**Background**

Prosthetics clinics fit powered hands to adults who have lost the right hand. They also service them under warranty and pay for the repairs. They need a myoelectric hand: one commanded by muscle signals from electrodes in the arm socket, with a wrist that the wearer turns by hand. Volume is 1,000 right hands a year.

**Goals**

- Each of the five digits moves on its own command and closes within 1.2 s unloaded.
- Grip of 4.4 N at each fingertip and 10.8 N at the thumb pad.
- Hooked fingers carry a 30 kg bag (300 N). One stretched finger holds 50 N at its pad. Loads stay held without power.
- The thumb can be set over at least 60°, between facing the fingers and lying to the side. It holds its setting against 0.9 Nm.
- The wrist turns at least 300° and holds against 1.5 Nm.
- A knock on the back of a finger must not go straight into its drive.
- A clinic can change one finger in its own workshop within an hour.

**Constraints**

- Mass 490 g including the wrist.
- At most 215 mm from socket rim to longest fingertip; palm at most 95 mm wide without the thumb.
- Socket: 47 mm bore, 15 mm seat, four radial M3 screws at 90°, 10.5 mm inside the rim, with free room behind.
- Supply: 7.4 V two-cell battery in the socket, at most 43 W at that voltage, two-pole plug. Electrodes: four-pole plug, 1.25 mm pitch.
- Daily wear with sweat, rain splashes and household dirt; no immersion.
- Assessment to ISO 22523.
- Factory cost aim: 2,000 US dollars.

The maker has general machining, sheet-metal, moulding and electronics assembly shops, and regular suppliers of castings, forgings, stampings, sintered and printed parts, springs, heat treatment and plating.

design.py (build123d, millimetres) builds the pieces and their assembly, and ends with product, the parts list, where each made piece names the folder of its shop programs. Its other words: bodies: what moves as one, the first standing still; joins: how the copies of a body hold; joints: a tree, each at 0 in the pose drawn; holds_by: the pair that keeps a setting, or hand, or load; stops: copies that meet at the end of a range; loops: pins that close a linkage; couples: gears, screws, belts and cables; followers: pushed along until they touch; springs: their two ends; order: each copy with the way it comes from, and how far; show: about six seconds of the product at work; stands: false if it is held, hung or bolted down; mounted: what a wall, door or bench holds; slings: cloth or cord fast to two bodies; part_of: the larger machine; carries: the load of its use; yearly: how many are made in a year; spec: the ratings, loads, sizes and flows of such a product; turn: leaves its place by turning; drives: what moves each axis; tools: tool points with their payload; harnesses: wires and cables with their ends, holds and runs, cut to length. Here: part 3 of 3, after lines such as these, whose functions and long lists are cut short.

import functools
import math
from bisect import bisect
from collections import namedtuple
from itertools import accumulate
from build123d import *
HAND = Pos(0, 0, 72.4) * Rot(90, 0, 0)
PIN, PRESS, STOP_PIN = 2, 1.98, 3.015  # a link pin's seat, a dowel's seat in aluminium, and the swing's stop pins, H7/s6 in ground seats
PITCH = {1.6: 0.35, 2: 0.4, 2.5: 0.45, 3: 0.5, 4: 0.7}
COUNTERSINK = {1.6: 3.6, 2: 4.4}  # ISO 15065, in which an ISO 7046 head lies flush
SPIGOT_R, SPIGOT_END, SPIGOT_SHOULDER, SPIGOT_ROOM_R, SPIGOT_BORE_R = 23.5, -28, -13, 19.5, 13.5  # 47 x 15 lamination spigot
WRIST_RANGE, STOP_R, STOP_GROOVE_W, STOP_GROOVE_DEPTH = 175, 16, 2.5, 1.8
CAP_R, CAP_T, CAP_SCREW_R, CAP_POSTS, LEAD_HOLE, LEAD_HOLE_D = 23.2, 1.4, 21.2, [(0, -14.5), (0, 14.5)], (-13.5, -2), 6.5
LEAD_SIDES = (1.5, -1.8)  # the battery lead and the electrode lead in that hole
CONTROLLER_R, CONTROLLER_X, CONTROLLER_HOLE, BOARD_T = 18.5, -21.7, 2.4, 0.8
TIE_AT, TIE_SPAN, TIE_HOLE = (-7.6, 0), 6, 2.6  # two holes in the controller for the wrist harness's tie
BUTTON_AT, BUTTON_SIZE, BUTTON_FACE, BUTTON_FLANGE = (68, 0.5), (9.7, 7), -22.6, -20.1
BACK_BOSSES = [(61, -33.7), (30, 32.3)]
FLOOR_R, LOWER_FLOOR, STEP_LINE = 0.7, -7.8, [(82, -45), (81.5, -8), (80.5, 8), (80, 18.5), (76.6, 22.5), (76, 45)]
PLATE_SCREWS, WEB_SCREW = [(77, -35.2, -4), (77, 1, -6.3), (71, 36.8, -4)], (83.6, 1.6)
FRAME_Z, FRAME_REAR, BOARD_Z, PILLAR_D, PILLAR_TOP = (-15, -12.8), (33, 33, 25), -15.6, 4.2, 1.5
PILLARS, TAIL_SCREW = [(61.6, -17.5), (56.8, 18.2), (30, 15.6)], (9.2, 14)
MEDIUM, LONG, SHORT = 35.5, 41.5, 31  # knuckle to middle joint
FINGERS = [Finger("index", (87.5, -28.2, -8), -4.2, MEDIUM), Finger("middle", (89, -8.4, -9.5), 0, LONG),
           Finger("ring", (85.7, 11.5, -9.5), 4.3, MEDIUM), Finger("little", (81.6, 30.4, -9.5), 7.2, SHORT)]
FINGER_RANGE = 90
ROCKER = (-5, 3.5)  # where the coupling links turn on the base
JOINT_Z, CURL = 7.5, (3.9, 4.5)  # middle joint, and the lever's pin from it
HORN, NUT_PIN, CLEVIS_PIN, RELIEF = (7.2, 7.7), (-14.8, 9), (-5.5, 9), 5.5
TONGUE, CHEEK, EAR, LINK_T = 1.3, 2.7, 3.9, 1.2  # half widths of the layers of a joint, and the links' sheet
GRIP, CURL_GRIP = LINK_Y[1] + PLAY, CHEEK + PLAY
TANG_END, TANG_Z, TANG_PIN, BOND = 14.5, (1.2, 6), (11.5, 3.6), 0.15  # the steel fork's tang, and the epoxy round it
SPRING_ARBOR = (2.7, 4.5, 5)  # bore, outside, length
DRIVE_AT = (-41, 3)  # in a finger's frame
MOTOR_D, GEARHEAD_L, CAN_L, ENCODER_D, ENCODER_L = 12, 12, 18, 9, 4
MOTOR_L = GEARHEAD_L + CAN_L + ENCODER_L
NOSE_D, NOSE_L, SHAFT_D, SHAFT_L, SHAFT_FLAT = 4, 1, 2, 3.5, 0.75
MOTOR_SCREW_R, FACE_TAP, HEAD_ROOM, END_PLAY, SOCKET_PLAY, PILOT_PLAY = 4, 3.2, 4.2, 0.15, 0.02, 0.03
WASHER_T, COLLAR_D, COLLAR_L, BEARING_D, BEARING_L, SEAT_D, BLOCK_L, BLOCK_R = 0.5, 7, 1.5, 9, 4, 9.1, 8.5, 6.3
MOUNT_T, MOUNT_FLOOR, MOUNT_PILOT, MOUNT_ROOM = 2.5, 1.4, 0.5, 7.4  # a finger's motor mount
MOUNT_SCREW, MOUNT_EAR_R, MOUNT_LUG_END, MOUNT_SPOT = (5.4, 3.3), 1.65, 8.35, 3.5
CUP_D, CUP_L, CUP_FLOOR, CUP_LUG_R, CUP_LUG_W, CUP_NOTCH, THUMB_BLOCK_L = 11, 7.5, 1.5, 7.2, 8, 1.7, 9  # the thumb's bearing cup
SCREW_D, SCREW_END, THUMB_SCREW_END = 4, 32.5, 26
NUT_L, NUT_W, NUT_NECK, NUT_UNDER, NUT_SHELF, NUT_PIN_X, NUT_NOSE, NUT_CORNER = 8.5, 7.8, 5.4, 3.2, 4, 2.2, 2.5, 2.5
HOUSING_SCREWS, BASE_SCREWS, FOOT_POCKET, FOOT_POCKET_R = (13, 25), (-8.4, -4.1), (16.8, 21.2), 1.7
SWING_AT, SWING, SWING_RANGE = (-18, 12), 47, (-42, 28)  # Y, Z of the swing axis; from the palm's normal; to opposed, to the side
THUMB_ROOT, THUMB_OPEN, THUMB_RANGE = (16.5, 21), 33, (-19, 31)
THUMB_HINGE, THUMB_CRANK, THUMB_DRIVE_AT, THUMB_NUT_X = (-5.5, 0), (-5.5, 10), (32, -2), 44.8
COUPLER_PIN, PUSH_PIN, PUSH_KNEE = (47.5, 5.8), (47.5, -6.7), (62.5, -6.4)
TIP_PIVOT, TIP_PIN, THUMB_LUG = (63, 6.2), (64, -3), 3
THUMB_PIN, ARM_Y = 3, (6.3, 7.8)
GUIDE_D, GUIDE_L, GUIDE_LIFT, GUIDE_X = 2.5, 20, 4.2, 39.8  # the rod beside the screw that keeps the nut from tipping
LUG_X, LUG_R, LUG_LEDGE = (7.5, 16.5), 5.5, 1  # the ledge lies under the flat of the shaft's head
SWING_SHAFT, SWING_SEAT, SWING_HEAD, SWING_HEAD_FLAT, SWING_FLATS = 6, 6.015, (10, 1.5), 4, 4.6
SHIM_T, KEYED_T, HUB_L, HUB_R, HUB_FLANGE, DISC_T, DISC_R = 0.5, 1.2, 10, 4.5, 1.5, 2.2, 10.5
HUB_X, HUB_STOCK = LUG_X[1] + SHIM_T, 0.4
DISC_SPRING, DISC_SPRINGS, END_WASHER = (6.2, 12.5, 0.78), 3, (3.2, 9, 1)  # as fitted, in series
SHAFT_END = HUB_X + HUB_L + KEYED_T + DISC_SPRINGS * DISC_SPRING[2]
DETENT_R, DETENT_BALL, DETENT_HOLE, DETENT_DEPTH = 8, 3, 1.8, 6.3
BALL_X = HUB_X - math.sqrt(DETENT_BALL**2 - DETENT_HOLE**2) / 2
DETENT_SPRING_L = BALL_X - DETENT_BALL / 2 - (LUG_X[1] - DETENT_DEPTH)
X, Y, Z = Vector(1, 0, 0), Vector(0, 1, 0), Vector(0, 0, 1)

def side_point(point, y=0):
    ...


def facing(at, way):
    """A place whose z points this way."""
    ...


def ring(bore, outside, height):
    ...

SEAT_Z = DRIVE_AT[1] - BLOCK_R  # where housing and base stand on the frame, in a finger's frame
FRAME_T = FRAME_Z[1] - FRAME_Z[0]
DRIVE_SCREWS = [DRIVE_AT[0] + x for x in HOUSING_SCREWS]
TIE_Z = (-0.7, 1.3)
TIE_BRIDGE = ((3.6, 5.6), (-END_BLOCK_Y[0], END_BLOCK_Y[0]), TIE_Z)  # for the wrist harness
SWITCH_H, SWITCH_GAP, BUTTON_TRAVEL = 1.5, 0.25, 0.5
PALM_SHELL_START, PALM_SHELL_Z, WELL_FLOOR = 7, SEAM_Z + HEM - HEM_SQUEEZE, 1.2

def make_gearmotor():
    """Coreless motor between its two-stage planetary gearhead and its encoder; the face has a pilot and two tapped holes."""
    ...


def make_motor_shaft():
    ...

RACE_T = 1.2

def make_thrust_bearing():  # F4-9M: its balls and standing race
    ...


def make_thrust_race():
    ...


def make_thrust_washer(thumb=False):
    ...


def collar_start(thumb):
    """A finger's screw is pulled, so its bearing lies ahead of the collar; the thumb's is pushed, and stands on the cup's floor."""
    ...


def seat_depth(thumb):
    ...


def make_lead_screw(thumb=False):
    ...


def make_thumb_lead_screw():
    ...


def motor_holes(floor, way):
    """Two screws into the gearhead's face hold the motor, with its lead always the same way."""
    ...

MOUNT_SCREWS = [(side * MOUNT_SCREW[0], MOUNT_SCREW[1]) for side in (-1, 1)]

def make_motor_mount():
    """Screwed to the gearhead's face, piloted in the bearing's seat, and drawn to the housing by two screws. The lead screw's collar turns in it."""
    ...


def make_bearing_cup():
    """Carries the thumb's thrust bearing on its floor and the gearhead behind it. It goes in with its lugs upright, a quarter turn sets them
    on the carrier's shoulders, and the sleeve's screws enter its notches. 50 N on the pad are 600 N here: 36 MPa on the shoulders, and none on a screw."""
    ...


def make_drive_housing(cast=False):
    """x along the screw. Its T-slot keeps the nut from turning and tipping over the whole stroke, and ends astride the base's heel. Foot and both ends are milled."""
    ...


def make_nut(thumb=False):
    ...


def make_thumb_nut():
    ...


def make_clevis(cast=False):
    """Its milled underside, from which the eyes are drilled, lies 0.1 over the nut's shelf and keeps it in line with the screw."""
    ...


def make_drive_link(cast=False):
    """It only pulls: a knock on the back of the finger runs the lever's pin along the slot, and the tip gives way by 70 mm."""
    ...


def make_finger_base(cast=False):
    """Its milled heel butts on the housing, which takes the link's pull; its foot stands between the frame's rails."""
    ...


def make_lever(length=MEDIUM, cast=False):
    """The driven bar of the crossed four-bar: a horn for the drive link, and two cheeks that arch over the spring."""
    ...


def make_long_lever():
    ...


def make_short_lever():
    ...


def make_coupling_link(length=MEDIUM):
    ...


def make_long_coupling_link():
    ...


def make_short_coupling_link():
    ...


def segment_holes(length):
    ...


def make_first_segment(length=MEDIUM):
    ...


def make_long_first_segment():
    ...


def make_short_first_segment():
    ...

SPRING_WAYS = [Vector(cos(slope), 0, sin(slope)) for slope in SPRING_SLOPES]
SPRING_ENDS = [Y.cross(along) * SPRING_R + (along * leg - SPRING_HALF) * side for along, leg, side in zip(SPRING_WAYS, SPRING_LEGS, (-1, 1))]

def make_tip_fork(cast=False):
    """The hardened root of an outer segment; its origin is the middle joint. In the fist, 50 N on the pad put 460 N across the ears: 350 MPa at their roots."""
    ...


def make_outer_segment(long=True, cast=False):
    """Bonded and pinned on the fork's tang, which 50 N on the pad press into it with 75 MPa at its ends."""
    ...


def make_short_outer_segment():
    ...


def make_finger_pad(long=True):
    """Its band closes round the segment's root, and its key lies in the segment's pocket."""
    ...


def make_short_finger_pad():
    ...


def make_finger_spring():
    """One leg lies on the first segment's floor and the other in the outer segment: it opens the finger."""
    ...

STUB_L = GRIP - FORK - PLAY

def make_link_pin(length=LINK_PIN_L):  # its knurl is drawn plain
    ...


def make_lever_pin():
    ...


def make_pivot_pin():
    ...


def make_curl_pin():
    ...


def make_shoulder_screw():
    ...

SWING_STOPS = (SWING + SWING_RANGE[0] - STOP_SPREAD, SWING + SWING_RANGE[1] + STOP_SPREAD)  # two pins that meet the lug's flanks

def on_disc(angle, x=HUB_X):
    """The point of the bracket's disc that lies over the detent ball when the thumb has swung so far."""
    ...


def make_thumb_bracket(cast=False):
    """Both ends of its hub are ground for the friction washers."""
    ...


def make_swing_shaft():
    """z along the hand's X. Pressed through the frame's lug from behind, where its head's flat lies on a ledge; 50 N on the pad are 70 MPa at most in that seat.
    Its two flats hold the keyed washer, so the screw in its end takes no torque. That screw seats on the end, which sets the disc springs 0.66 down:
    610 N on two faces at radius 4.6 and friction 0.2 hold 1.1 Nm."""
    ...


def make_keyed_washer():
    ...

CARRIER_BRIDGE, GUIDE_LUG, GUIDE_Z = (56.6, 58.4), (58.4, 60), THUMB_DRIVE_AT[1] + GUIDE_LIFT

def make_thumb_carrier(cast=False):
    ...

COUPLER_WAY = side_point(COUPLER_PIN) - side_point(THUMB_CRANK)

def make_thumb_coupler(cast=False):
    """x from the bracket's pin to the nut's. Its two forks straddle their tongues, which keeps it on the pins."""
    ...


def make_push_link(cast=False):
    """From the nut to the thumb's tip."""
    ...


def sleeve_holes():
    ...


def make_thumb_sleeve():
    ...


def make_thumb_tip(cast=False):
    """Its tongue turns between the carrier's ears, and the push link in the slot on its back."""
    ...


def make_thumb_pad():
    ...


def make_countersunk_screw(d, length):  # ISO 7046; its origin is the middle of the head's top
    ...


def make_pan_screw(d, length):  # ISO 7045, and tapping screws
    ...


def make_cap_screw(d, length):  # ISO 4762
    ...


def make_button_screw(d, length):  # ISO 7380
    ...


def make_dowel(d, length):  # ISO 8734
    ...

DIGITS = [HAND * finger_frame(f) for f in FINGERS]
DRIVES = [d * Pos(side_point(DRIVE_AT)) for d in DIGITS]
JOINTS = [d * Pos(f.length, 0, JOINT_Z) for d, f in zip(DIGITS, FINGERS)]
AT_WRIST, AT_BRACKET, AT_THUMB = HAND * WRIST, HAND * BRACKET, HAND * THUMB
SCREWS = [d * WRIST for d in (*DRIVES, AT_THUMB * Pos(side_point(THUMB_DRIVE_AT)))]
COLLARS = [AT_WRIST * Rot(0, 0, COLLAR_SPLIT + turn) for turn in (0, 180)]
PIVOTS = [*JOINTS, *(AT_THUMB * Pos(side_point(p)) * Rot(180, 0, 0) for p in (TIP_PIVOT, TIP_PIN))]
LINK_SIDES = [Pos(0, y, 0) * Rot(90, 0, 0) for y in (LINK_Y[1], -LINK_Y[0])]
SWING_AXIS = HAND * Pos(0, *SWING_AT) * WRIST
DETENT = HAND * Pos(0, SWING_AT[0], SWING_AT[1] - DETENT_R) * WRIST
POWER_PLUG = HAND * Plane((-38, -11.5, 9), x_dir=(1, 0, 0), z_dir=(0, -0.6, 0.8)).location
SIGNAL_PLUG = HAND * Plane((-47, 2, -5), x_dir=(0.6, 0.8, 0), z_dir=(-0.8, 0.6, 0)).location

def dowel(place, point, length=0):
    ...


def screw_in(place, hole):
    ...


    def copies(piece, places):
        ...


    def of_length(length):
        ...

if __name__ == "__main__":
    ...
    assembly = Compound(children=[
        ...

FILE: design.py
        *copies(make_pan_screw(2, 5), [HAND * Pos(*p, PILLAR_TOP + WELL_FLOOR) for p in PILLARS]),  # Palm screw
        *copies(make_pan_screw(2.2, 6.5), [*(HAND * Pos(*p, FRAME_Z[1]) for p in BACK_BOSSES), HAND * Pos(*WEB_SCREW, LOWER_FLOOR)]),  # Shell screw
        *copies(make_countersunk_screw(1.6, 5), [HAND * Pos(*p) for p in PLATE_SCREWS]),  # Plate screw
        *copies(make_countersunk_screw(2, 5), [d * facing((x, 0, SEAT_Z - FRAME_T), -Z) for d in DIGITS for x in DRIVE_SCREWS]),  # Frame screw
        *copies(make_cap_screw(2, 5), [d * facing((x, 0, SEAT_Z - FRAME_T), -Z) for d in DIGITS for x in BASE_SCREWS]),  # Base screw
        *copies(make_gearmotor(), SCREWS[:4]),  # Gearmotor
        *copies(make_motor_shaft(), SCREWS[:4]),  # Motor shaft
        SCREWS[4] * Rot(0, 0, 90) * make_gearmotor(),  # Thumb gearmotor-1
        SCREWS[4] * make_motor_shaft(),  # Thumb motor shaft-1
        *copies(make_lead_screw(), SCREWS[:4]),  # Lead screw
        SCREWS[4] * make_thumb_lead_screw(),  # Thumb lead screw-1
        *copies(make_motor_mount(), SCREWS[:4]),  # Motor mount
        SCREWS[4] * make_bearing_cup(),  # Bearing cup-1
        *copies(make_countersunk_screw(1.6, 4), [*(screw_in(s, h) for s in SCREWS[:4] for h in motor_holes(MOUNT_FLOOR, X)), *(screw_in(SCREWS[4], h) for h in motor_holes(CUP_FLOOR, Y))]),  # Motor screw
        *copies(make_cap_screw(1.6, 8), [s * Pos(*p, MOUNT_LUG_END) for s in SCREWS[:4] for p in MOUNT_SCREWS]),  # Mount screw
        *copies(make_countersunk_screw(1.6, 5), [screw_in(AT_THUMB, h) for h in sleeve_holes()]),  # Thumb motor screw
        *copies(make_thrust_washer(), [s * Pos(0, 0, NOSE_L) for s in SCREWS[:4]]),  # Thrust washer
        SCREWS[4] * Pos(0, 0, seat_depth(True) - WASHER_T) * make_thrust_washer(thumb=True),  # Thumb thrust washer-1
        *copies(make_thrust_bearing(), [*(s * facing((0, 0, seat_depth(False)), -Z) for s in SCREWS[:4]), SCREWS[4] * Pos(0, 0, CUP_FLOOR)]),  # Thrust bearing
        *copies(make_thrust_race(), [*(s * Pos(0, 0, seat_depth(False) - BEARING_L) for s in SCREWS[:4]), SCREWS[4] * Pos(0, 0, collar_start(True) - RACE_T)]),  # Thrust race
        *copies(make_drive_housing(), DRIVES),  # Drive housing
        *copies(make_nut(), [d * Pos(NUT_PIN[0] - NUT_PIN_X, 0, DRIVE_AT[1]) for d in DIGITS]),  # Nut
        *copies(make_clevis(), DIGITS),  # Clevis
        *copies(make_drive_link(), DIGITS),  # Drive link
        *copies(make_finger_base(), DIGITS),  # Finger base
        *copies(make_lever(), of_length(MEDIUM)),  # Lever
        *copies(make_long_lever(), of_length(LONG)),  # Long lever
        *copies(make_short_lever(), of_length(SHORT)),  # Short lever
        *copies(make_first_segment(), of_length(MEDIUM)),  # First segment
        *copies(make_long_first_segment(), of_length(LONG)),  # Long first segment
        *copies(make_short_first_segment(), of_length(SHORT)),  # Short first segment
        *copies(make_coupling_link(), [d * side for d in of_length(MEDIUM) for side in LINK_SIDES]),  # Coupling link
        *copies(make_long_coupling_link(), [d * side for d in of_length(LONG) for side in LINK_SIDES]),  # Long coupling link
        *copies(make_short_coupling_link(), [d * side for d in of_length(SHORT) for side in LINK_SIDES]),  # Short coupling link
        *copies(make_tip_fork(), JOINTS),  # Tip fork
        *copies(make_dowel(PIN, 8), [dowel(j, TANG_PIN, 8) for j in JOINTS]),  # Tang pin
        *copies(make_outer_segment(), JOINTS[:3]),  # Outer segment
        JOINTS[3] * make_short_outer_segment(),  # Short outer segment-1
        *copies(make_finger_pad(), JOINTS[:3]),  # Finger pad
        JOINTS[3] * make_short_finger_pad(),  # Short finger pad-1
        *copies(make_finger_spring(), JOINTS),  # Finger spring
        *copies(ring(*SPRING_ARBOR), [dowel(j, (0, 0), SPRING_ARBOR[2]) for j in JOINTS]),  # Coil spacer
        *copies(make_link_pin(), [*(dowel(d, p) for d in DIGITS for p in (NUT_PIN, CLEVIS_PIN, HORN)), *(dowel(AT_THUMB, p) for p in (COUPLER_PIN, PUSH_PIN))]),  # Link pin
        *copies(make_lever_pin(), [*(dowel(d, (0, 0)) for d in DIGITS), dowel(AT_THUMB, THUMB_CRANK)]),  # Lever pin
        *copies(make_shoulder_screw(), [d * facing(side_point(ROCKER, side * GRIP), side * Y) for d in DIGITS for side in (1, -1)]),  # Shoulder screw
        *copies(make_pivot_pin(), [p * facing(Y * GRIP, Y) for p in PIVOTS]),  # Pivot pin
        *copies(make_curl_pin(), [j * facing(side_point(CURL, CURL_GRIP), Y) for j in JOINTS]),  # Curl pin
        *copies(make_pan_screw(1.6, 3), [*(p * facing(-Y * GRIP, -Y) for p in PIVOTS), *(j * facing(side_point(CURL, -CURL_GRIP), -Y) for j in JOINTS)]),  # Pivot screw
        *copies(make_countersunk_screw(1.6, 3), [screw_in(d, h) for d, f in zip(DIGITS, FINGERS) for h in segment_holes(f.length)]),  # Side screw
        AT_BRACKET * make_thumb_bracket(),  # Thumb bracket-1
        SWING_AXIS * make_swing_shaft(),  # Swing shaft-1
        SWING_AXIS * Pos(0, 0, LUG_X[1]) * ring(SWING_SHAFT + 0.1, DISC_SPRING[1], SHIM_T),  # Friction washer-1
        SWING_AXIS * Pos(0, 0, HUB_X + HUB_L) * make_keyed_washer(),  # Keyed washer-1
        *copies(ring(*DISC_SPRING), [SWING_AXIS * Pos(0, 0, HUB_X + HUB_L + KEYED_T + k * DISC_SPRING[2]) for k in range(DISC_SPRINGS)]),  # Disc spring
        SWING_AXIS * Pos(0, 0, SHAFT_END) * ring(*END_WASHER),  # End washer-1
        SWING_AXIS * Pos(0, 0, SHAFT_END + END_WASHER[2]) * make_button_screw(3, 6),  # Swing screw-1
        *copies(make_dowel(STOP_PIN, 6), [AT_BRACKET * facing(on_disc(a, HUB_X + DISC_T), -X) for a in SWING_STOPS]),  # Swing stop pin
        DETENT * Pos(0, 0, BALL_X) * Sphere(DETENT_BALL / 2),  # Detent ball-1
        DETENT * Pos(0, 0, LUG_X[1] - DETENT_DEPTH) * ring(2, 2.8, DETENT_SPRING_L),  # Detent spring-1
        AT_THUMB * make_thumb_carrier(),  # Thumb carrier-1
        AT_THUMB * Pos(THUMB_NUT_X, 0, THUMB_DRIVE_AT[1]) * make_thumb_nut(),  # Thumb nut-1
        AT_THUMB * facing((GUIDE_X, 0, GUIDE_Z), X) * make_dowel(GUIDE_D, GUIDE_L),  # Guide rod-1
        AT_THUMB * Plane(side_point(THUMB_CRANK), COUPLER_WAY, COUPLER_WAY.cross(Y)).location * make_thumb_coupler(),  # Thumb coupler-1
        AT_THUMB * make_push_link(),  # Push link-1
        dowel(AT_THUMB, THUMB_HINGE, 16) * make_dowel(THUMB_PIN, 16),  # Thumb pin-1
        AT_THUMB * make_thumb_sleeve(),  # Thumb sleeve-1
        AT_THUMB * make_thumb_tip(),  # Thumb tip-1
        AT_THUMB * make_thumb_pad(),  # Thumb pad-1
    ])


# ---- The product

def at(place, *point):
    return [round(v, 4) for v in (place * Pos(Vector(*point))).position]


def way(place, *direction):
    return [round(v, 12) for v in (place * Pos(Vector(*direction))).position - place.position]


def several(name, *numbers):
    return [f"{name}-{n}" for n in numbers]


def put(names, place, direction, travel):
    return {"put": [names] if isinstance(names, str) else names, "from": way(place, direction), "travel": travel}


def hinge(name, on, place, point, **more):
    return {"name": name, "type": "hinge", "on": on, "moves": name, "at": at(place, side_point(point)), "axis": way(place, -Y), **more}


def loop(first, second, place, point):
    return {"between": [first, second], "at": at(place, side_point(point)), "axis": way(place, -Y)}


def screw_joints(name, on, place):
    common = {"on": on, "at": at(place, 0, 0, 0), "axis": way(place, Z)}
    return [{"name": f"{name} nut", "type": "slide", "moves": f"{name} nut", **common}, {"name": f"{name} screw", "type": "hinge", "moves": f"{name} screw", **common}]


# A drive is lowered over its rails and slid back, which takes its encoder under the frame's overhang. The ring finger's has none.
WAYS_OUT = {"index": (0.8 * Z, 4.1 * X - 0.3 * Y, 7 * Z, 14 * X), "middle": (0.8 * Z, 3.3 * X), "ring": (), "little": (0.8 * Z, 3.5 * X)}


def finger_plan(n):
    """Bodies, joints, joins and order of the nth finger with its drive."""
    finger, place, joint = FINGERS[n - 1], DIGITS[n - 1], JOINTS[n - 1]
    name, twin = finger.name, 2 if finger.name == "ring" else 1

    def sized(piece, number=twin):
        return ({MEDIUM: "", LONG: "long ", SHORT: "short "}[finger.length] + piece).capitalize() + f"-{number}"

    lever, segment, links = sized("lever"), sized("first segment"), [sized("coupling link", 2 * twin - k) for k in (1, 0)]
    outer, pad = ("Short outer segment-1", "Short finger pad-1") if finger.length == SHORT else (f"Outer segment-{n}", f"Finger pad-{n}")
    nut_pin, clevis_pin, horn_pin = several("Link pin", 3 * n - 2, 3 * n - 1, 3 * n)
    motor_screws, mount_screws, stubs, sides = (several(piece, 2 * n - 1, 2 * n) for piece in ("Motor screw", "Mount screw", "Shoulder screw", "Side screw"))
    fork, tang_pin, knuckle_pin, curl, curl_screw = f"Tip fork-{n}", f"Tang pin-{n}", f"Lever pin-{n}", f"Curl pin-{n}", f"Pivot screw-{len(PIVOTS) + n}"
    motor, shaft, mount, screw, washer, bearing, race, housing, nut, clevis, link, base, spring, spacer, pivot, pivot_screw = (f"{piece}-{n}" for piece in (
        "Gearmotor", "Motor shaft", "Motor mount", "Lead screw", "Thrust washer", "Thrust bearing", "Thrust race", "Drive housing", "Nut", "Clevis", "Drive link",
        "Finger base", "Finger spring", "Coil spacer", "Pivot pin", "Pivot screw"))
    return {
        "palm": [motor, mount, washer, bearing, housing, base, *stubs, *motor_screws, *mount_screws],
        "bodies": {name: [lever, knuckle_pin, horn_pin], f"{name} segment": [segment, *links, *sides, spring, spacer, pivot, pivot_screw], f"{name} tip": [outer, fork, tang_pin, pad, curl, curl_screw],
                   f"{name} link": [link], f"{name} nut": [nut, clevis, nut_pin, clevis_pin], f"{name} screw": [shaft, screw, race]},  # the clevis floats a little on its pin
        # The fork is bonded with epoxy, and the pad with silicone adhesive on a primer.
        "joins": [[nut_pin, nut, "press"], [clevis_pin, clevis, "press"], [horn_pin, lever, "press"], [knuckle_pin, lever, "press"],
                  [fork, outer, "glue"], [tang_pin, outer, "press"], [pad, outer, "glue"]],
        "joints": [hinge(name, "palm", place, (0, 0), range=[0, FINGER_RANGE]), hinge(f"{name} segment", "palm", place, ROCKER), hinge(f"{name} tip", name, joint, CURL),
                   *screw_joints(name, "palm", SCREWS[n - 1]), hinge(f"{name} link", f"{name} nut", place, CLEVIS_PIN)],
        "loops": [loop(f"{name} tip", f"{name} segment", joint, (0, 0)), loop(f"{name} link", name, place, HORN)],  # the spring keeps this pin at its slot's end
        "couples": [{"follows": f"{name} screw", "drive": f"{name} nut", "ratio": -360 / PITCH[SCREW_D], "between": [screw, nut]}],
        "springs": [{"copy": spring, "from": [f"{name} segment", at(joint, SPRING_ENDS[0])], "to": [f"{name} tip", at(joint, SPRING_ENDS[1])]}],
        # 2.1 mNm at 0.9 A and 2.6 at the 1.1 A limit, x 23 x 0.8, through the screw at 30%: 104 and 129 N, or 90 and 111 after the T-slot's friction; 15 mm in 1 s.
        # Less the spring, that is 0.73 Nm open (arm 8.4 mm) and 0.5 in the shut fist (6 mm), where 4.4 N at the tip ask 0.53 and 0.4. The ratings hold to 84 degrees.
        "drives": [{"joint": name, "by": [motor, shaft], "rated": 0.6, "peak": 0.75, "speed": 90, "brake": False}],
        "drive fitting": [{"put": [f"@{name} drive"], "path": [way(place, leg) for leg in (*WAYS_OUT[name], 40 * Z)]}, put(several("Frame screw", 2 * n - 1, 2 * n), HAND, -Z, 10)],
        # The finger slides in through its cradle in the knuckle plate, until its heel meets the housing.
        "finger fitting": [put(f"@{name} finger", place, X, 20), put(several("Base screw", 2 * n - 1, 2 * n), HAND, -Z, 10), put(clevis_pin, place, Y, 7)],
        "order": [
            {"group": f"{name} drive", "steps": [{"put": [motor, shaft]}, put(mount, place, X, 8), put(motor_screws, place, X, 8), put(washer, place, X, 12), put(screw, place, X, 12),
                                                 put(race, place, X, 32), put(bearing, place, X, 32), put(housing, place, X, 40), put(mount_screws, place, X, 12),
                                                 put(nut, place, X, 15), put(clevis, place, Z, 8), put(nut_pin, place, Y, 12)]},
            {"group": f"{name} tube", "steps": [{"put": [segment]}, *({"put": [l], "path": [way(place, 0, -2.5 * side, 0), way(place, -55, 0, -5)]} for l, side in zip(links, (1, -1))),
                                                put(sides[0], place, -Y, 6), put(sides[1], place, Y, 6)]},
            {"group": f"{name} spring", "steps": [{"put": [spring]}, put(spacer, place, Y, 8)]},
            {"group": f"{name} end", "steps": [{"put": [outer]}, put(fork, place, -X, 10), put(tang_pin, place, Y, 12), put(pad, place, (1, 0, 0.4), 55), put(f"@{name} spring", place, -SPRING_WAYS[1], 15)]},
            {"group": f"{name} finger", "steps": [
                {"put": [base]}, put(lever, place, X, 12), put(knuckle_pin, place, Y, 12), put(link, place, Z, 10), put(horn_pin, place, Y, 12),
                {"put": [f"@{name} tube"], "path": [way(place, 14, 0, 4.4), way(place, 39, 0, 2)]}, put(stubs[0], place, Y, 8), put(stubs[1], place, -Y, 8),
                # The tip is pinned while it leans right back with its spring slack; bringing it forward for the curl pin winds the spring. Only the end of that turn is given
                {**put(f"@{name} end", place, (1, 0, -0.4), 20), "turn": {"at": at(joint, 0, 0, 0), "axis": way(place, Y), "angle": 14}},
                put(pivot, place, Y, 14), put(pivot_screw, place, -Y, 6), put(curl, place, Y, 12), put(curl_screw, place, -Y, 6)]}]}


PLANS = [finger_plan(n) for n in (1, 2, 3, 4)]


def of_fingers(key):
    return [item for plan in PLANS for item in plan[key]]


def made(material, finish, *names, **more):
    return {name: {"folder": name.lower().replace(" ", "_"), "material": material, "finish": finish, **more} for name in names}


def thread(d, start, end):
    return [{"male": True, "d": d, "pitch": PITCH[d], "from": [0, 0, start], "to": [0, 0, end]}]


def countersunk(d, length):
    return {"bought": f"ISO 7046 countersunk cross-head screw M{d}x{length}, A2", "material": "stainless steel 304", "finish": "stainless steel", "threads": thread(d, (d - COUNTERSINK[d]) / 2, -length)}


def gearmotor(case, shaft, ratio):
    name = f"12 x 18 coreless DC gear motor 7.4 V 4.5 W, 30000 rpm, {ratio}:1 planetary, with magnetic encoder and lead, {MOTOR_L} long"
    taps = [{"male": False, "d": 1.6, "pitch": PITCH[1.6], "from": [side * MOTOR_SCREW_R, 0, 0], "to": [side * MOTOR_SCREW_R, 0, -FACE_TAP]} for side in (-1, 1)]
    return {case: {"bought": name, "material": "steel", "finish": "steel", "grams": 15.5, "threads": taps}, shaft: {"bought": name, "material": "steel", "finish": "steel"}}


SATIN, STEEL, SAGE, WHITE = "nickel", "stainless steel", "#a3a48c rubber", "#f2f3f5 plastic"
SPRING_STEEL = {"material": "stainless spring steel 301", "finish": STEEL}
BEARING = {"bought": "thrust ball bearing F4-9M, 4 x 9 x 4", "material": "steel", "finish": "steel"}

WRIST_NETS, ELECTRODE_NETS = ["VBAT", "GND"] * 3 + ["COMMAND", "REPLY"], ["+5V", "GND", "OPEN", "CLOSE"]


def motor_nets(name):
    return [net.format(name.upper()) for net in ("{}_M1", "{}_M2", "+3V3", "{}_A", "{}_B", "GND")]


def in_hand(*points):
    return [at(HAND, *p) for p in points]


def motor_lead(n, name, run, **more):
    """It leaves the side of the encoder's cap."""
    place, thumb = SCREWS[n - 1], name == "thumb"
    mouth = Plane(Rot(0, 0, 220 * thumb) * Plane((0, -ENCODER_D / 2, ENCODER_L / 2 - MOTOR_L), X, -Y).location)
    pins = {str(k + 1): at(place, mouth.from_local_coords((0.9 * (k // 2 - 1), 0.9 * (k % 2 - 0.5)))) for k in range(6)}
    cores = zip(pins, motor_nets(name), ("red", "black", "orange", "yellow", "white", "blue"), (0.9, 0.9, 0.01, 0.01, 0.01, 0.01))
    return {"name": f"{name.capitalize()} motor lead", "after": "Board screw-4", "runs": [["motor", *run, "driver"]], **more,
            "ends": {"motor": {"on": "Thumb gearmotor-1" if thumb else f"Gearmotor-{n}", "by": "lead", "at": at(place, mouth.origin), "out": way(place, mouth.z_dir), "pins": pins},
                     "driver": {"board": "Driver board-1", "ref": f"J{n}", "keyed": "each lead reaches only its own socket"}},
            "wires": [[net, f"motor.{pin}", f"driver.{pin}", f"AWG30 silicone {colour}", amps] for pin, net, colour, amps in cores]}


def potted(side):
    return {"cap": {"by": "glue", "on": "End cap-1", "at": at(AT_WRIST, LEAD_HOLE[0], LEAD_HOLE[1] + side, SPIGOT_END - CAP_T / 2), "along": way(HAND, -X)}}


# Rails: VBAT, 6.5 to 8.4 V and 6 A at most, from two lithium cells in the socket, whose switch cuts all power, through the battery lead and the
#   controller's 6.3 A fuse, then on three wire pairs through the wrist; +3V3, 150 mA, from a regulator on each board.
# Motors, each on a bridge of four MOSFETs with a gate driver and a socket: index U2 and J1, middle U3 and J2, ring U4 and J3, little U5 and J4, thumb U6 and J5
#   of the driver board. U1 reads the encoders, and holds each motor to 1.1 A by its bridge's shunt. The screws lock themselves, so there are no brakes.
# Electrodes: +5V from a current-limited regulator of their own; their two signals come by the electrode lead, past ESD diodes and dividers that rest at 0 V,
#   to the controller's module. The button and the buzzer are on the driver board.
HARNESSES = [
    *(motor_lead(n, f.name, [length]) for n, (f, length) in enumerate(zip(FINGERS, (23.5, 21.5, 24.5, 28.5)), 1)),
    motor_lead(5, "thumb", [52, at(AT_BRACKET, 22, 7, 14), *in_hand((24, -14, 19), (24, -9, 8)), "bar", 48, *in_hand((7.5, -7.5, -5), (11, -7, -14), (23, -2.5, -18.5))],
               holds={"bar": {"tie": "Frame-1", "at": at(HAND, 13.3, -8.7, 0.5), "along": way(HAND, -X)}}),
    {"name": "Wrist", "after": "Board screw-4",
     "ends": {"driver": {"board": "Driver board-1", "ref": "J6"}, "controller": {"board": "Controller board-1", "ref": "J3"}},
     "holds": {"bridge": {"tie": "Frame-1", "at": at(HAND, TIE_BRIDGE[0][1], -2.5, TIE_Z[1] + 2.2), "along": way(HAND, -Y)},
               "board": {"tie": "Controller board-1", "at": at(AT_WRIST, *TIE_AT, CONTROLLER_X + BOARD_T + 2.4), "along": way(HAND, Y)}},
     # Between the ties the loose wires lie in a coil, which the wrist winds and unwinds.
     "runs": [["driver", 15.5, "bridge", 82, *in_hand((1, -8.5, 1), (-2, -5, -7), (-4.5, 5, -7), (-7, 8.5, 2), (-9.5, 2, 9), (-14, -7, 10), (-17, -14, 5)), "board", 12, "controller"]],
     "wires": [[net, f"controller.{pin}", f"driver.{pin}", f"AWG26 silicone {colour}", 1.5 if pin < 7 else 0.01]
               for pin, (net, colour) in enumerate(zip(WRIST_NETS, ["red", "black"] * 3 + ["yellow", "white"]), 1)]},
    {"name": "Battery lead", "after": "Power plug-1",
     "ends": {"controller": {"board": "Controller board-1", "ref": "J1", "out": way(HAND, -X)},
              "plug": {"on": "Power plug-1", "drawn": "Power plug-1", "by": "JST VH 2", "at": at(POWER_PLUG, 0, 0, 0), "out": way(POWER_PLUG, -Z), "row": way(POWER_PLUG, X)}},
     "holds": potted(LEAD_SIDES[0]), "runs": [["controller", 4.8, "cap", 17, "plug"]],
     "wires": [["BATTERY", "plug.1", "controller.1", "AWG20 silicone red", 4.7], ["GND", "plug.2", "controller.2", "AWG20 silicone black", 4.7]]},
    {"name": "Electrode lead", "after": "Electrode plug-1",
     "ends": {"controller": {"board": "Controller board-1", "ref": "J2", "out": way(HAND, -X)},
              "plug": {"on": "Electrode plug-1", "drawn": "Electrode plug-1", "by": "PicoBlade 4", "at": at(SIGNAL_PLUG, 0, 0, 0), "out": way(SIGNAL_PLUG, -Z), "row": way(SIGNAL_PLUG, X)}},
     "holds": potted(LEAD_SIDES[1]),
     "runs": [{"via": ["controller", 4.8, "cap", 62, *in_hand((-34, -19, -3), (-37, -25.5, -2), (-44, -26, -3), (-51, -22, -4), (-53, -15, -5), (-46.5, -5, -6)), "plug"], "cover": "twisted"}],
     "wires": [[net, f"controller.{pin}", f"plug.{pin}", "AWG32 PTFE black", 0.01] for pin, net in enumerate(ELECTRODE_NETS, 1)]}]

# Every screw that goes into metal is set with threadlocker. Pivots, lead screws and thrust bearings are packed with waterproof PTFE grease.
product = {
    "name": "Myoelectric hand prosthesis, right",
    "yearly": 1000,
    "pieces": {
        **made("aluminium 6061-T6", SATIN, "Spigot", "Front collar", "Rear collar"),
        **made("aluminium 6061-T6", "aluminium", "Wrist flange"),
        **made("aluminium A356", "aluminium", "Frame"),  # frame, outer segments and thumb tip leave the foundry treated to T6
        **made("aluminium A356", SATIN, "Knuckle plate", "First segment", "Long first segment", "Short first segment", "Outer segment", "Short outer segment",
               "Thumb sleeve", "Thumb tip"),
        **made("stainless steel 420", STEEL, "Thumb carrier"),  # it leaves the foundry quenched and tempered to 30 HRC, and is machined afterwards
        # Hardened in a vacuum furnace and cooled in gas, which leaves no scale and moves a reamed 2 mm eye by 0.002; bores from 3 mm are ground afterwards.
        **made("stainless steel 420", STEEL, "Drive housing", "Finger base", "Lever", "Long lever", "Short lever", "Tip fork", "Clevis", "Drive link", "Thumb bracket", "Thumb coupler", "Push link"),
        **made("stainless steel 304", STEEL, "Coupling link", "Long coupling link", "Short coupling link"),
        **made("stainless steel 420", STEEL, "Pivot pin", "Curl pin", "Link pin", "Lever pin", "Swing shaft"),
        **made("stainless steel 420", STEEL, "Shoulder screw", threads=thread(2, EAR - GRIP, -STUB_L)),
        **made("stainless steel 303", STEEL, "Bearing cup"),
        **made("aluminium 7075-T6", "aluminium", "Motor mount"),
        **made("phosphor bronze", "bronze", "Keyed washer"),
        **made("stainless steel 420", STEEL, "Lead screw", threads=thread(SCREW_D, BLOCK_L, SCREW_END)),
        **made("stainless steel 420", STEEL, "Thumb lead screw", threads=thread(SCREW_D, THUMB_BLOCK_L, THUMB_SCREW_END)),
        **made("brass C360", SATIN, "Nut"),
        **made("brass C360", "brass", "Thumb nut"),
        **made("stainless spring steel 301", "blackened steel", "Finger spring"),
        **made("spring steel", "steel", "Detent spring"),
        **made("acetal (POM)", "white plastic", "Wrist liner", "Friction ring"),
        **made("PC-ABS", WHITE, "Back shell", "End cap"),
        **made("PA6", "grey plastic", "Palm shell"),
        **made("silicone", SAGE, "Palm cover", "Finger pad", "Short finger pad", "Thumb pad"),
        **made("silicone", "#4d5d40 rubber", "Button"),
        **made("FR4", "green", "Driver board", "Controller board"),
        **gearmotor("Gearmotor", "Motor shaft", 23),
        **gearmotor("Thumb gearmotor", "Thumb motor shaft", 40),
        "Thrust bearing": BEARING,
        "Thrust race": BEARING,

        "Thrust washer": {"bought": "bronze thrust washer 2.1 x 3.9 x 0.5", "material": "bronze", "finish": "bronze"},
        "Thumb thrust washer": {"bought": "bronze thrust washer 4.2 x 9 x 0.5", "material": "bronze", "finish": "bronze"},
        "Friction washer": {"bought": "bronze shim washer 6.1 x 12.5 x 0.5", "material": "bronze", "finish": "bronze"},
        "End washer": {"bought": "thick washer DIN 7349 M3, 3.2 x 9 x 1, A2", "material": "stainless steel 304", "finish": STEEL},
        "Coil spacer": {"bought": "nylon spacer sleeve for M2.5, 2.7 x 4.5 x 5", "material": "PA6", "finish": "black plastic"},
        # 260 N on two acetal faces at radius 20 and friction 0.2 hold the wrist with 2.1 Nm.
        "Wave spring": {"bought": "nested two-turn wave spring washer 37.4 x 42, free height 2.9, 260 N at 1.7", **SPRING_STEEL, "grams": 2},  # drawn as the room that it fills
        "Disc spring": {"bought": "disc spring washer DIN 2093 A12.5, 12.5 x 6.2 x 0.7, free height 1, 610 N at 0.78", **SPRING_STEEL, "grams": 0.5},  # drawn flat
        "Power plug": {"bought": "two-pole wire plug, JST VH, 10 A", "material": "PA6", "finish": "white plastic", "grams": 0.8},
        "Electrode plug": {"bought": "four-pole wire plug, PicoBlade", "material": "PA6", "finish": "white plastic", "grams": 0.1},
        "Cap screw": countersunk(1.6, 5), "Side screw": countersunk(1.6, 3), "Plate screw": countersunk(1.6, 5), "Frame screw": countersunk(2, 5),
        "Motor screw": countersunk(1.6, 4), "Thumb motor screw": countersunk(1.6, 5),
        **{name: {"bought": size, "finish": STEEL} for name, size in {
            "Controller screw": "TAPPING 2.2x6.5", "Shell screw": "TAPPING 2.2x6.5", "Collar screw": "ISO4762 M2x8", "Flange screw": "ISO4762 M2.5x10",
            "Board screw": "ISO7045 M2x4", "Palm screw": "ISO7045 M2x5", "Pivot screw": "ISO7045 M1.6x3", "Base screw": "ISO4762 M2x5",
            "Mount screw": "ISO4762 M1.6x8", "Swing screw": "ISO7380 M3x6", "Detent ball": "BALL 3"}.items()},
        **{name: {"bought": f"hardened dowel pin ISO 8734 {size}, C1", "material": "stainless steel 420", "finish": STEEL} for name, size in {
            "Wrist stop pin": "2x8", "Tang pin": "2x8", "Thumb pin": "3x16", "Guide rod": "2.5x20"}.items()},
        "Swing stop pin": {"bought": "hardened oversize dowel pin 3.015 x 6, s6", "material": "stainless steel 420", "finish": STEEL}},
    "bodies": {
        "socket": ["Spigot-1"],
        "palm": ["Frame-1", "Wrist flange-1", "Front collar-1", "Rear collar-1", "Friction ring-1", "Wave spring-1", "Wrist stop pin-1", "Knuckle plate-1", "Back shell-1",
                 "Palm shell-1", "Palm cover-1", "Driver board-1", "Swing shaft-1", "Friction washer-1", "Keyed washer-1", "End washer-1", "Swing screw-1", "Detent spring-1", *of_fingers("palm"),
                 *(f"{name}-{n + 1}" for name, count in {"Collar screw": 2, "Wrist liner": 2, "Flange screw": 4, "Board screw": 4, "Palm screw": 3, "Shell screw": 3,
                                                         "Plate screw": 3, "Frame screw": 8, "Base screw": 8, "Disc spring": DISC_SPRINGS}.items() for n in range(count))],
        **{name: copies for plan in PLANS for name, copies in plan["bodies"].items()},
        "thumb bracket": ["Thumb bracket-1", "Swing stop pin-1", "Swing stop pin-2", "Lever pin-5"],
        "button": ["Button-1"],
        "detent": ["Detent ball-1"],
        "thumb": ["Thumb carrier-1", "Thumb pin-1", "Guide rod-1", "Thumb gearmotor-1", "Bearing cup-1", "Thrust bearing-5", "Thumb thrust washer-1", "Thumb sleeve-1",
                  "Pivot pin-5", "Pivot screw-5", *several("Motor screw", 9, 10), *several("Thumb motor screw", 1, 2)],
        "thumb screw": ["Thumb motor shaft-1", "Thumb lead screw-1", "Thrust race-5"],
        "thumb nut": ["Thumb nut-1", "Link pin-13", "Link pin-14"],
        "thumb coupler": ["Thumb coupler-1"],
        "thumb link": ["Push link-1"],
        "thumb tip": ["Thumb tip-1", "Thumb pad-1", "Pivot pin-6", "Pivot screw-6"]},
    "joins": [
        *of_fingers("joins"), ["Wrist stop pin-1", "Wrist flange-1", "press"], ["Swing shaft-1", "Frame-1", "press"], ["Thumb pad-1", "Thumb tip-1", "glue"],
        ["Palm cover-1", "Thumb sleeve-1", "glue"],  # the cuff's bead lies ahead of the sleeve's rib, and is sealed to it as the pads are
        *([pin, "Thumb carrier-1", "press"] for pin in ("Thumb pin-1", "Guide rod-1")),
        *([pin, "Thumb bracket-1", "press"] for pin in ("Swing stop pin-1", "Swing stop pin-2", "Lever pin-5")),
        *([pin, "Thumb nut-1", "press"] for pin in ("Link pin-13", "Link pin-14"))],
    "joints": [
        {"name": "wrist", "type": "hinge", "on": "socket", "moves": "palm", "at": at(HAND, 0, 0, 0), "axis": way(HAND, X), "range": [-WRIST_RANGE, WRIST_RANGE],
         "holds_by": ["Friction ring-1", "Spigot-1"]},
        *of_fingers("joints"),
        {"name": "thumb swing", "type": "hinge", "on": "palm", "moves": "thumb bracket", "at": at(AT_BRACKET, HUB_X, 0, 0), "axis": way(HAND, X), "range": SWING_RANGE,
         "holds_by": ["Keyed washer-1", "Thumb bracket-1"]},  # the ball only marks the three positions
        # Only the button's crown moves, and its silicone skirt brings it back
        {"name": "button", "type": "slide", "on": "palm", "moves": "button", "at": at(HAND, *BUTTON_AT, BUTTON_FACE), "axis": way(HAND, Z), "range": [0, BUTTON_TRAVEL], "holds_by": "hand"},
        {"name": "detent", "type": "slide", "on": "palm", "moves": "detent", "at": at(DETENT, 0, 0, BALL_X), "axis": way(HAND, X), "range": [-0.5, 0]},
        hinge("thumb", "thumb bracket", AT_THUMB, THUMB_HINGE, range=THUMB_RANGE),
        *screw_joints("thumb", "thumb", SCREWS[4]),
        hinge("thumb coupler", "thumb bracket", AT_THUMB, THUMB_CRANK),
        hinge("thumb tip", "thumb", AT_THUMB, TIP_PIVOT),
        hinge("thumb link", "thumb nut", AT_THUMB, PUSH_PIN)],
    "loops": [*of_fingers("loops"), loop("thumb coupler", "thumb nut", AT_THUMB, COUPLER_PIN), loop("thumb link", "thumb tip", AT_THUMB, TIP_PIN)],
    "couples": [*of_fingers("couples"), {"follows": "thumb screw", "drive": "thumb nut", "ratio": -360 / PITCH[SCREW_D], "between": ["Thumb lead screw-1", "Thumb nut-1"]}],
    "followers": [{"joint": "detent", "between": ["Detent ball-1", "Thumb bracket-1"], "toward": 1}],
    "stops": [*({"joint": "wrist", "at": end, "between": ["Wrist stop pin-1", "Spigot-1"]} for end in (-WRIST_RANGE, WRIST_RANGE)),
              *({"joint": "thumb swing", "at": end, "between": [f"Swing stop pin-{n + 1}", "Frame-1"]} for n, end in enumerate(SWING_RANGE))],
    "springs": [*of_fingers("springs"),
                {"copy": "Detent spring-1", "from": ["palm", at(DETENT, 0, 0, LUG_X[1] - DETENT_DEPTH)], "to": ["detent", at(DETENT, 0, 0, LUG_X[1] - DETENT_DEPTH + DETENT_SPRING_L)]}],
    "slings": [["Palm cover-1", "palm", "thumb"]],  # a silicone bellows, held by its hem and by the bead on the thumb sleeve: it folds, and is no stop
    # The thumb's motor has 40:1 gearing: 181 and 224 N, or 160 and 200 after the guide rod's friction, on an arm of 9 to 10 mm. 10.8 N at the pad ask 1.25 Nm.
    "drives": [*of_fingers("drives"), {"joint": "thumb", "by": ["Thumb gearmotor-1", "Thumb motor shaft-1"], "rated": 1.4, "peak": 1.8, "speed": 50, "brake": False}],
    "harnesses": HARNESSES,
    "tools": [{"on": "Finger pad-1", "at": at(JOINTS[0], 41, 0, 19), "payload_kg": 0.45}, {"on": "Thumb pad-1", "at": at(AT_THUMB, 86, 0, 9), "payload_kg": 1.1}],
    "order": [
        *of_fingers("order"),
        {"group": "thumb", "steps": [
            {"put": ["Thumb gearmotor-1", "Thumb motor shaft-1"]}, put("Bearing cup-1", AT_THUMB, X, 8), put(several("Motor screw", 9, 10), AT_THUMB, X, 12),
            put("Thrust bearing-5", AT_THUMB, X, 12), put("Thrust race-5", AT_THUMB, X, 12), put("Thumb lead screw-1", AT_THUMB, X, 12), put("Thumb thrust washer-1", AT_THUMB, X, 25)]},
        {"group": "thumb unit", "steps": [
            {"put": ["Thumb nut-1"]}, put("Thumb coupler-1", AT_THUMB, Z, 8), put("Link pin-13", AT_THUMB, Y, 10), put("Thumb carrier-1", AT_THUMB, -Z, 25), put("Guide rod-1", AT_THUMB, X, 30),
            {**put("@thumb", AT_THUMB, -X, 70), "turn": {"at": at(SCREWS[4], 0, 0, 0), "axis": way(AT_THUMB, X), "angle": 90}},
            put("Push link-1", AT_THUMB, -Z, 12), put("Link pin-14", AT_THUMB, Y, 12),
            put("Thumb sleeve-1", AT_THUMB, X, 45), put("Thumb motor screw-1", AT_THUMB, -Y, 8), put("Thumb motor screw-2", AT_THUMB, Y, 8), put("Thumb tip-1", AT_THUMB, X, 12),
            put(several("Pivot pin", 5, 6), AT_THUMB, -Y, 15), put(several("Pivot screw", 5, 6), AT_THUMB, Y, 8), put("Thumb pad-1", AT_THUMB, Z, 15),
            put("Thumb bracket-1", AT_THUMB, -X, 15), put(["Thumb pin-1", "Lever pin-5"], AT_THUMB, Y, 20), put(several("Swing stop pin", 1, 2), HAND, -X, 8)]},
        {"group": "cap", "steps": [{"put": ["End cap-1"]}, put("Controller board-1", HAND, X, 8), put(several("Controller screw", 1, 2), HAND, X, 8),
                                   put(["Power plug-1", "Electrode plug-1"], HAND, -X, 10)]},
        {"put": ["Frame-1"]}, put("Swing shaft-1", HAND, -X, 30),
        *of_fingers("drive fitting"), put("Knuckle plate-1", HAND, Z, 35), put(several("Plate screw", 1, 2, 3), HAND, Z, 15), *of_fingers("finger fitting"),
        put("Detent spring-1", HAND, X, 10), put("Detent ball-1", HAND, X, 10), put("Friction washer-1", HAND, X, 16), put("@thumb unit", HAND, X, 16),
        put("Keyed washer-1", HAND, X, 5), *(put(f"Disc spring-{k + 1}", HAND, X, 5) for k in range(DISC_SPRINGS)), put("End washer-1", HAND, X, 5), put("Swing screw-1", HAND, X, 10),
        put("Wrist flange-1", HAND, -X, 10), put("Wrist stop pin-1", HAND, -X, 10), put(several("Flange screw", 1, 2, 3, 4), HAND, -X, 15),
        put("Driver board-1", HAND, -Z, 12), put(several("Board screw", 1, 2, 3, 4), HAND, -Z, 10),
        put("Button-1", HAND, -Z, 10), put("Back shell-1", HAND, -Z, 20), put(several("Shell screw", 1, 2, 3), HAND, Z, 20),
        {"put": ["Palm shell-1"], "path": [way(HAND, 0, 0, 19), way(HAND, 18, 0, 0), way(HAND, 0, 90, 0)]}, put(several("Palm screw", 1, 2, 3), HAND, Z, 15),
        put("Palm cover-1", AT_THUMB, X, 130),
        put("Wave spring-1", HAND, -X, 10), put("Friction ring-1", HAND, -X, 10), put("Spigot-1", HAND, -X, 10),
        put("Wrist liner-1", COLLARS[0], Y, 30), put("Wrist liner-2", COLLARS[1], Y, 30), put("Front collar-1", COLLARS[0], Y, 30), put("Rear collar-1", COLLARS[1], Y, 30),
        put(several("Collar screw", 1, 2), COLLARS[1], Y, 25),
        put("@cap", HAND, -X, 20), put(several("Cap screw", 1, 2, 3, 4), HAND, -X, 10)],
    "show": [
        {"move": {"index": 80, "middle": 82, "ring": 82, "little": 85}, "seconds": 1},
        {"move": {"index": 0, "thumb swing": 25, "wrist": -35}, "seconds": 1},
        {"move": {"middle": 0, "ring": 0, "little": 0, "thumb swing": SWING_RANGE[0] + 1, "thumb": -15}, "seconds": 1},
        {"move": {"index": 38, "middle": 40, "thumb": 8}, "seconds": 1},
        {"move": {"wrist": 50, "ring": 82, "little": 85}, "seconds": 1},
        {"move": {"index": 0, "middle": 0, "ring": 0, "little": 0, "thumb": 0, "thumb swing": 0, "wrist": 0}, "seconds": 1.2}],
    # A 30 kg bag hangs on the four outer segments. It pulls each drive link with about 400 N, whether they are hooked or open as drawn.
    "carries": [{"on": [*several("Outer segment", 1, 2, 3), "Short outer segment-1"], "newtons": 300, "way": way(HAND, X)}],
    "stands": False,
    "mounted": ["Spigot-1"],
    "part_of": "arm prosthesis, whose socket holds the battery and the electrodes",
    "spec": {"grams": 490, "volts": 7.4, "watts": 43,  # the load is the 5 kg that one stretched finger holds
             "loads": [{"on": "Finger pad-2", "newtons": 50, "way": way(HAND, -Z), "at": at(JOINTS[1], 41, 0, 19)}]},
}
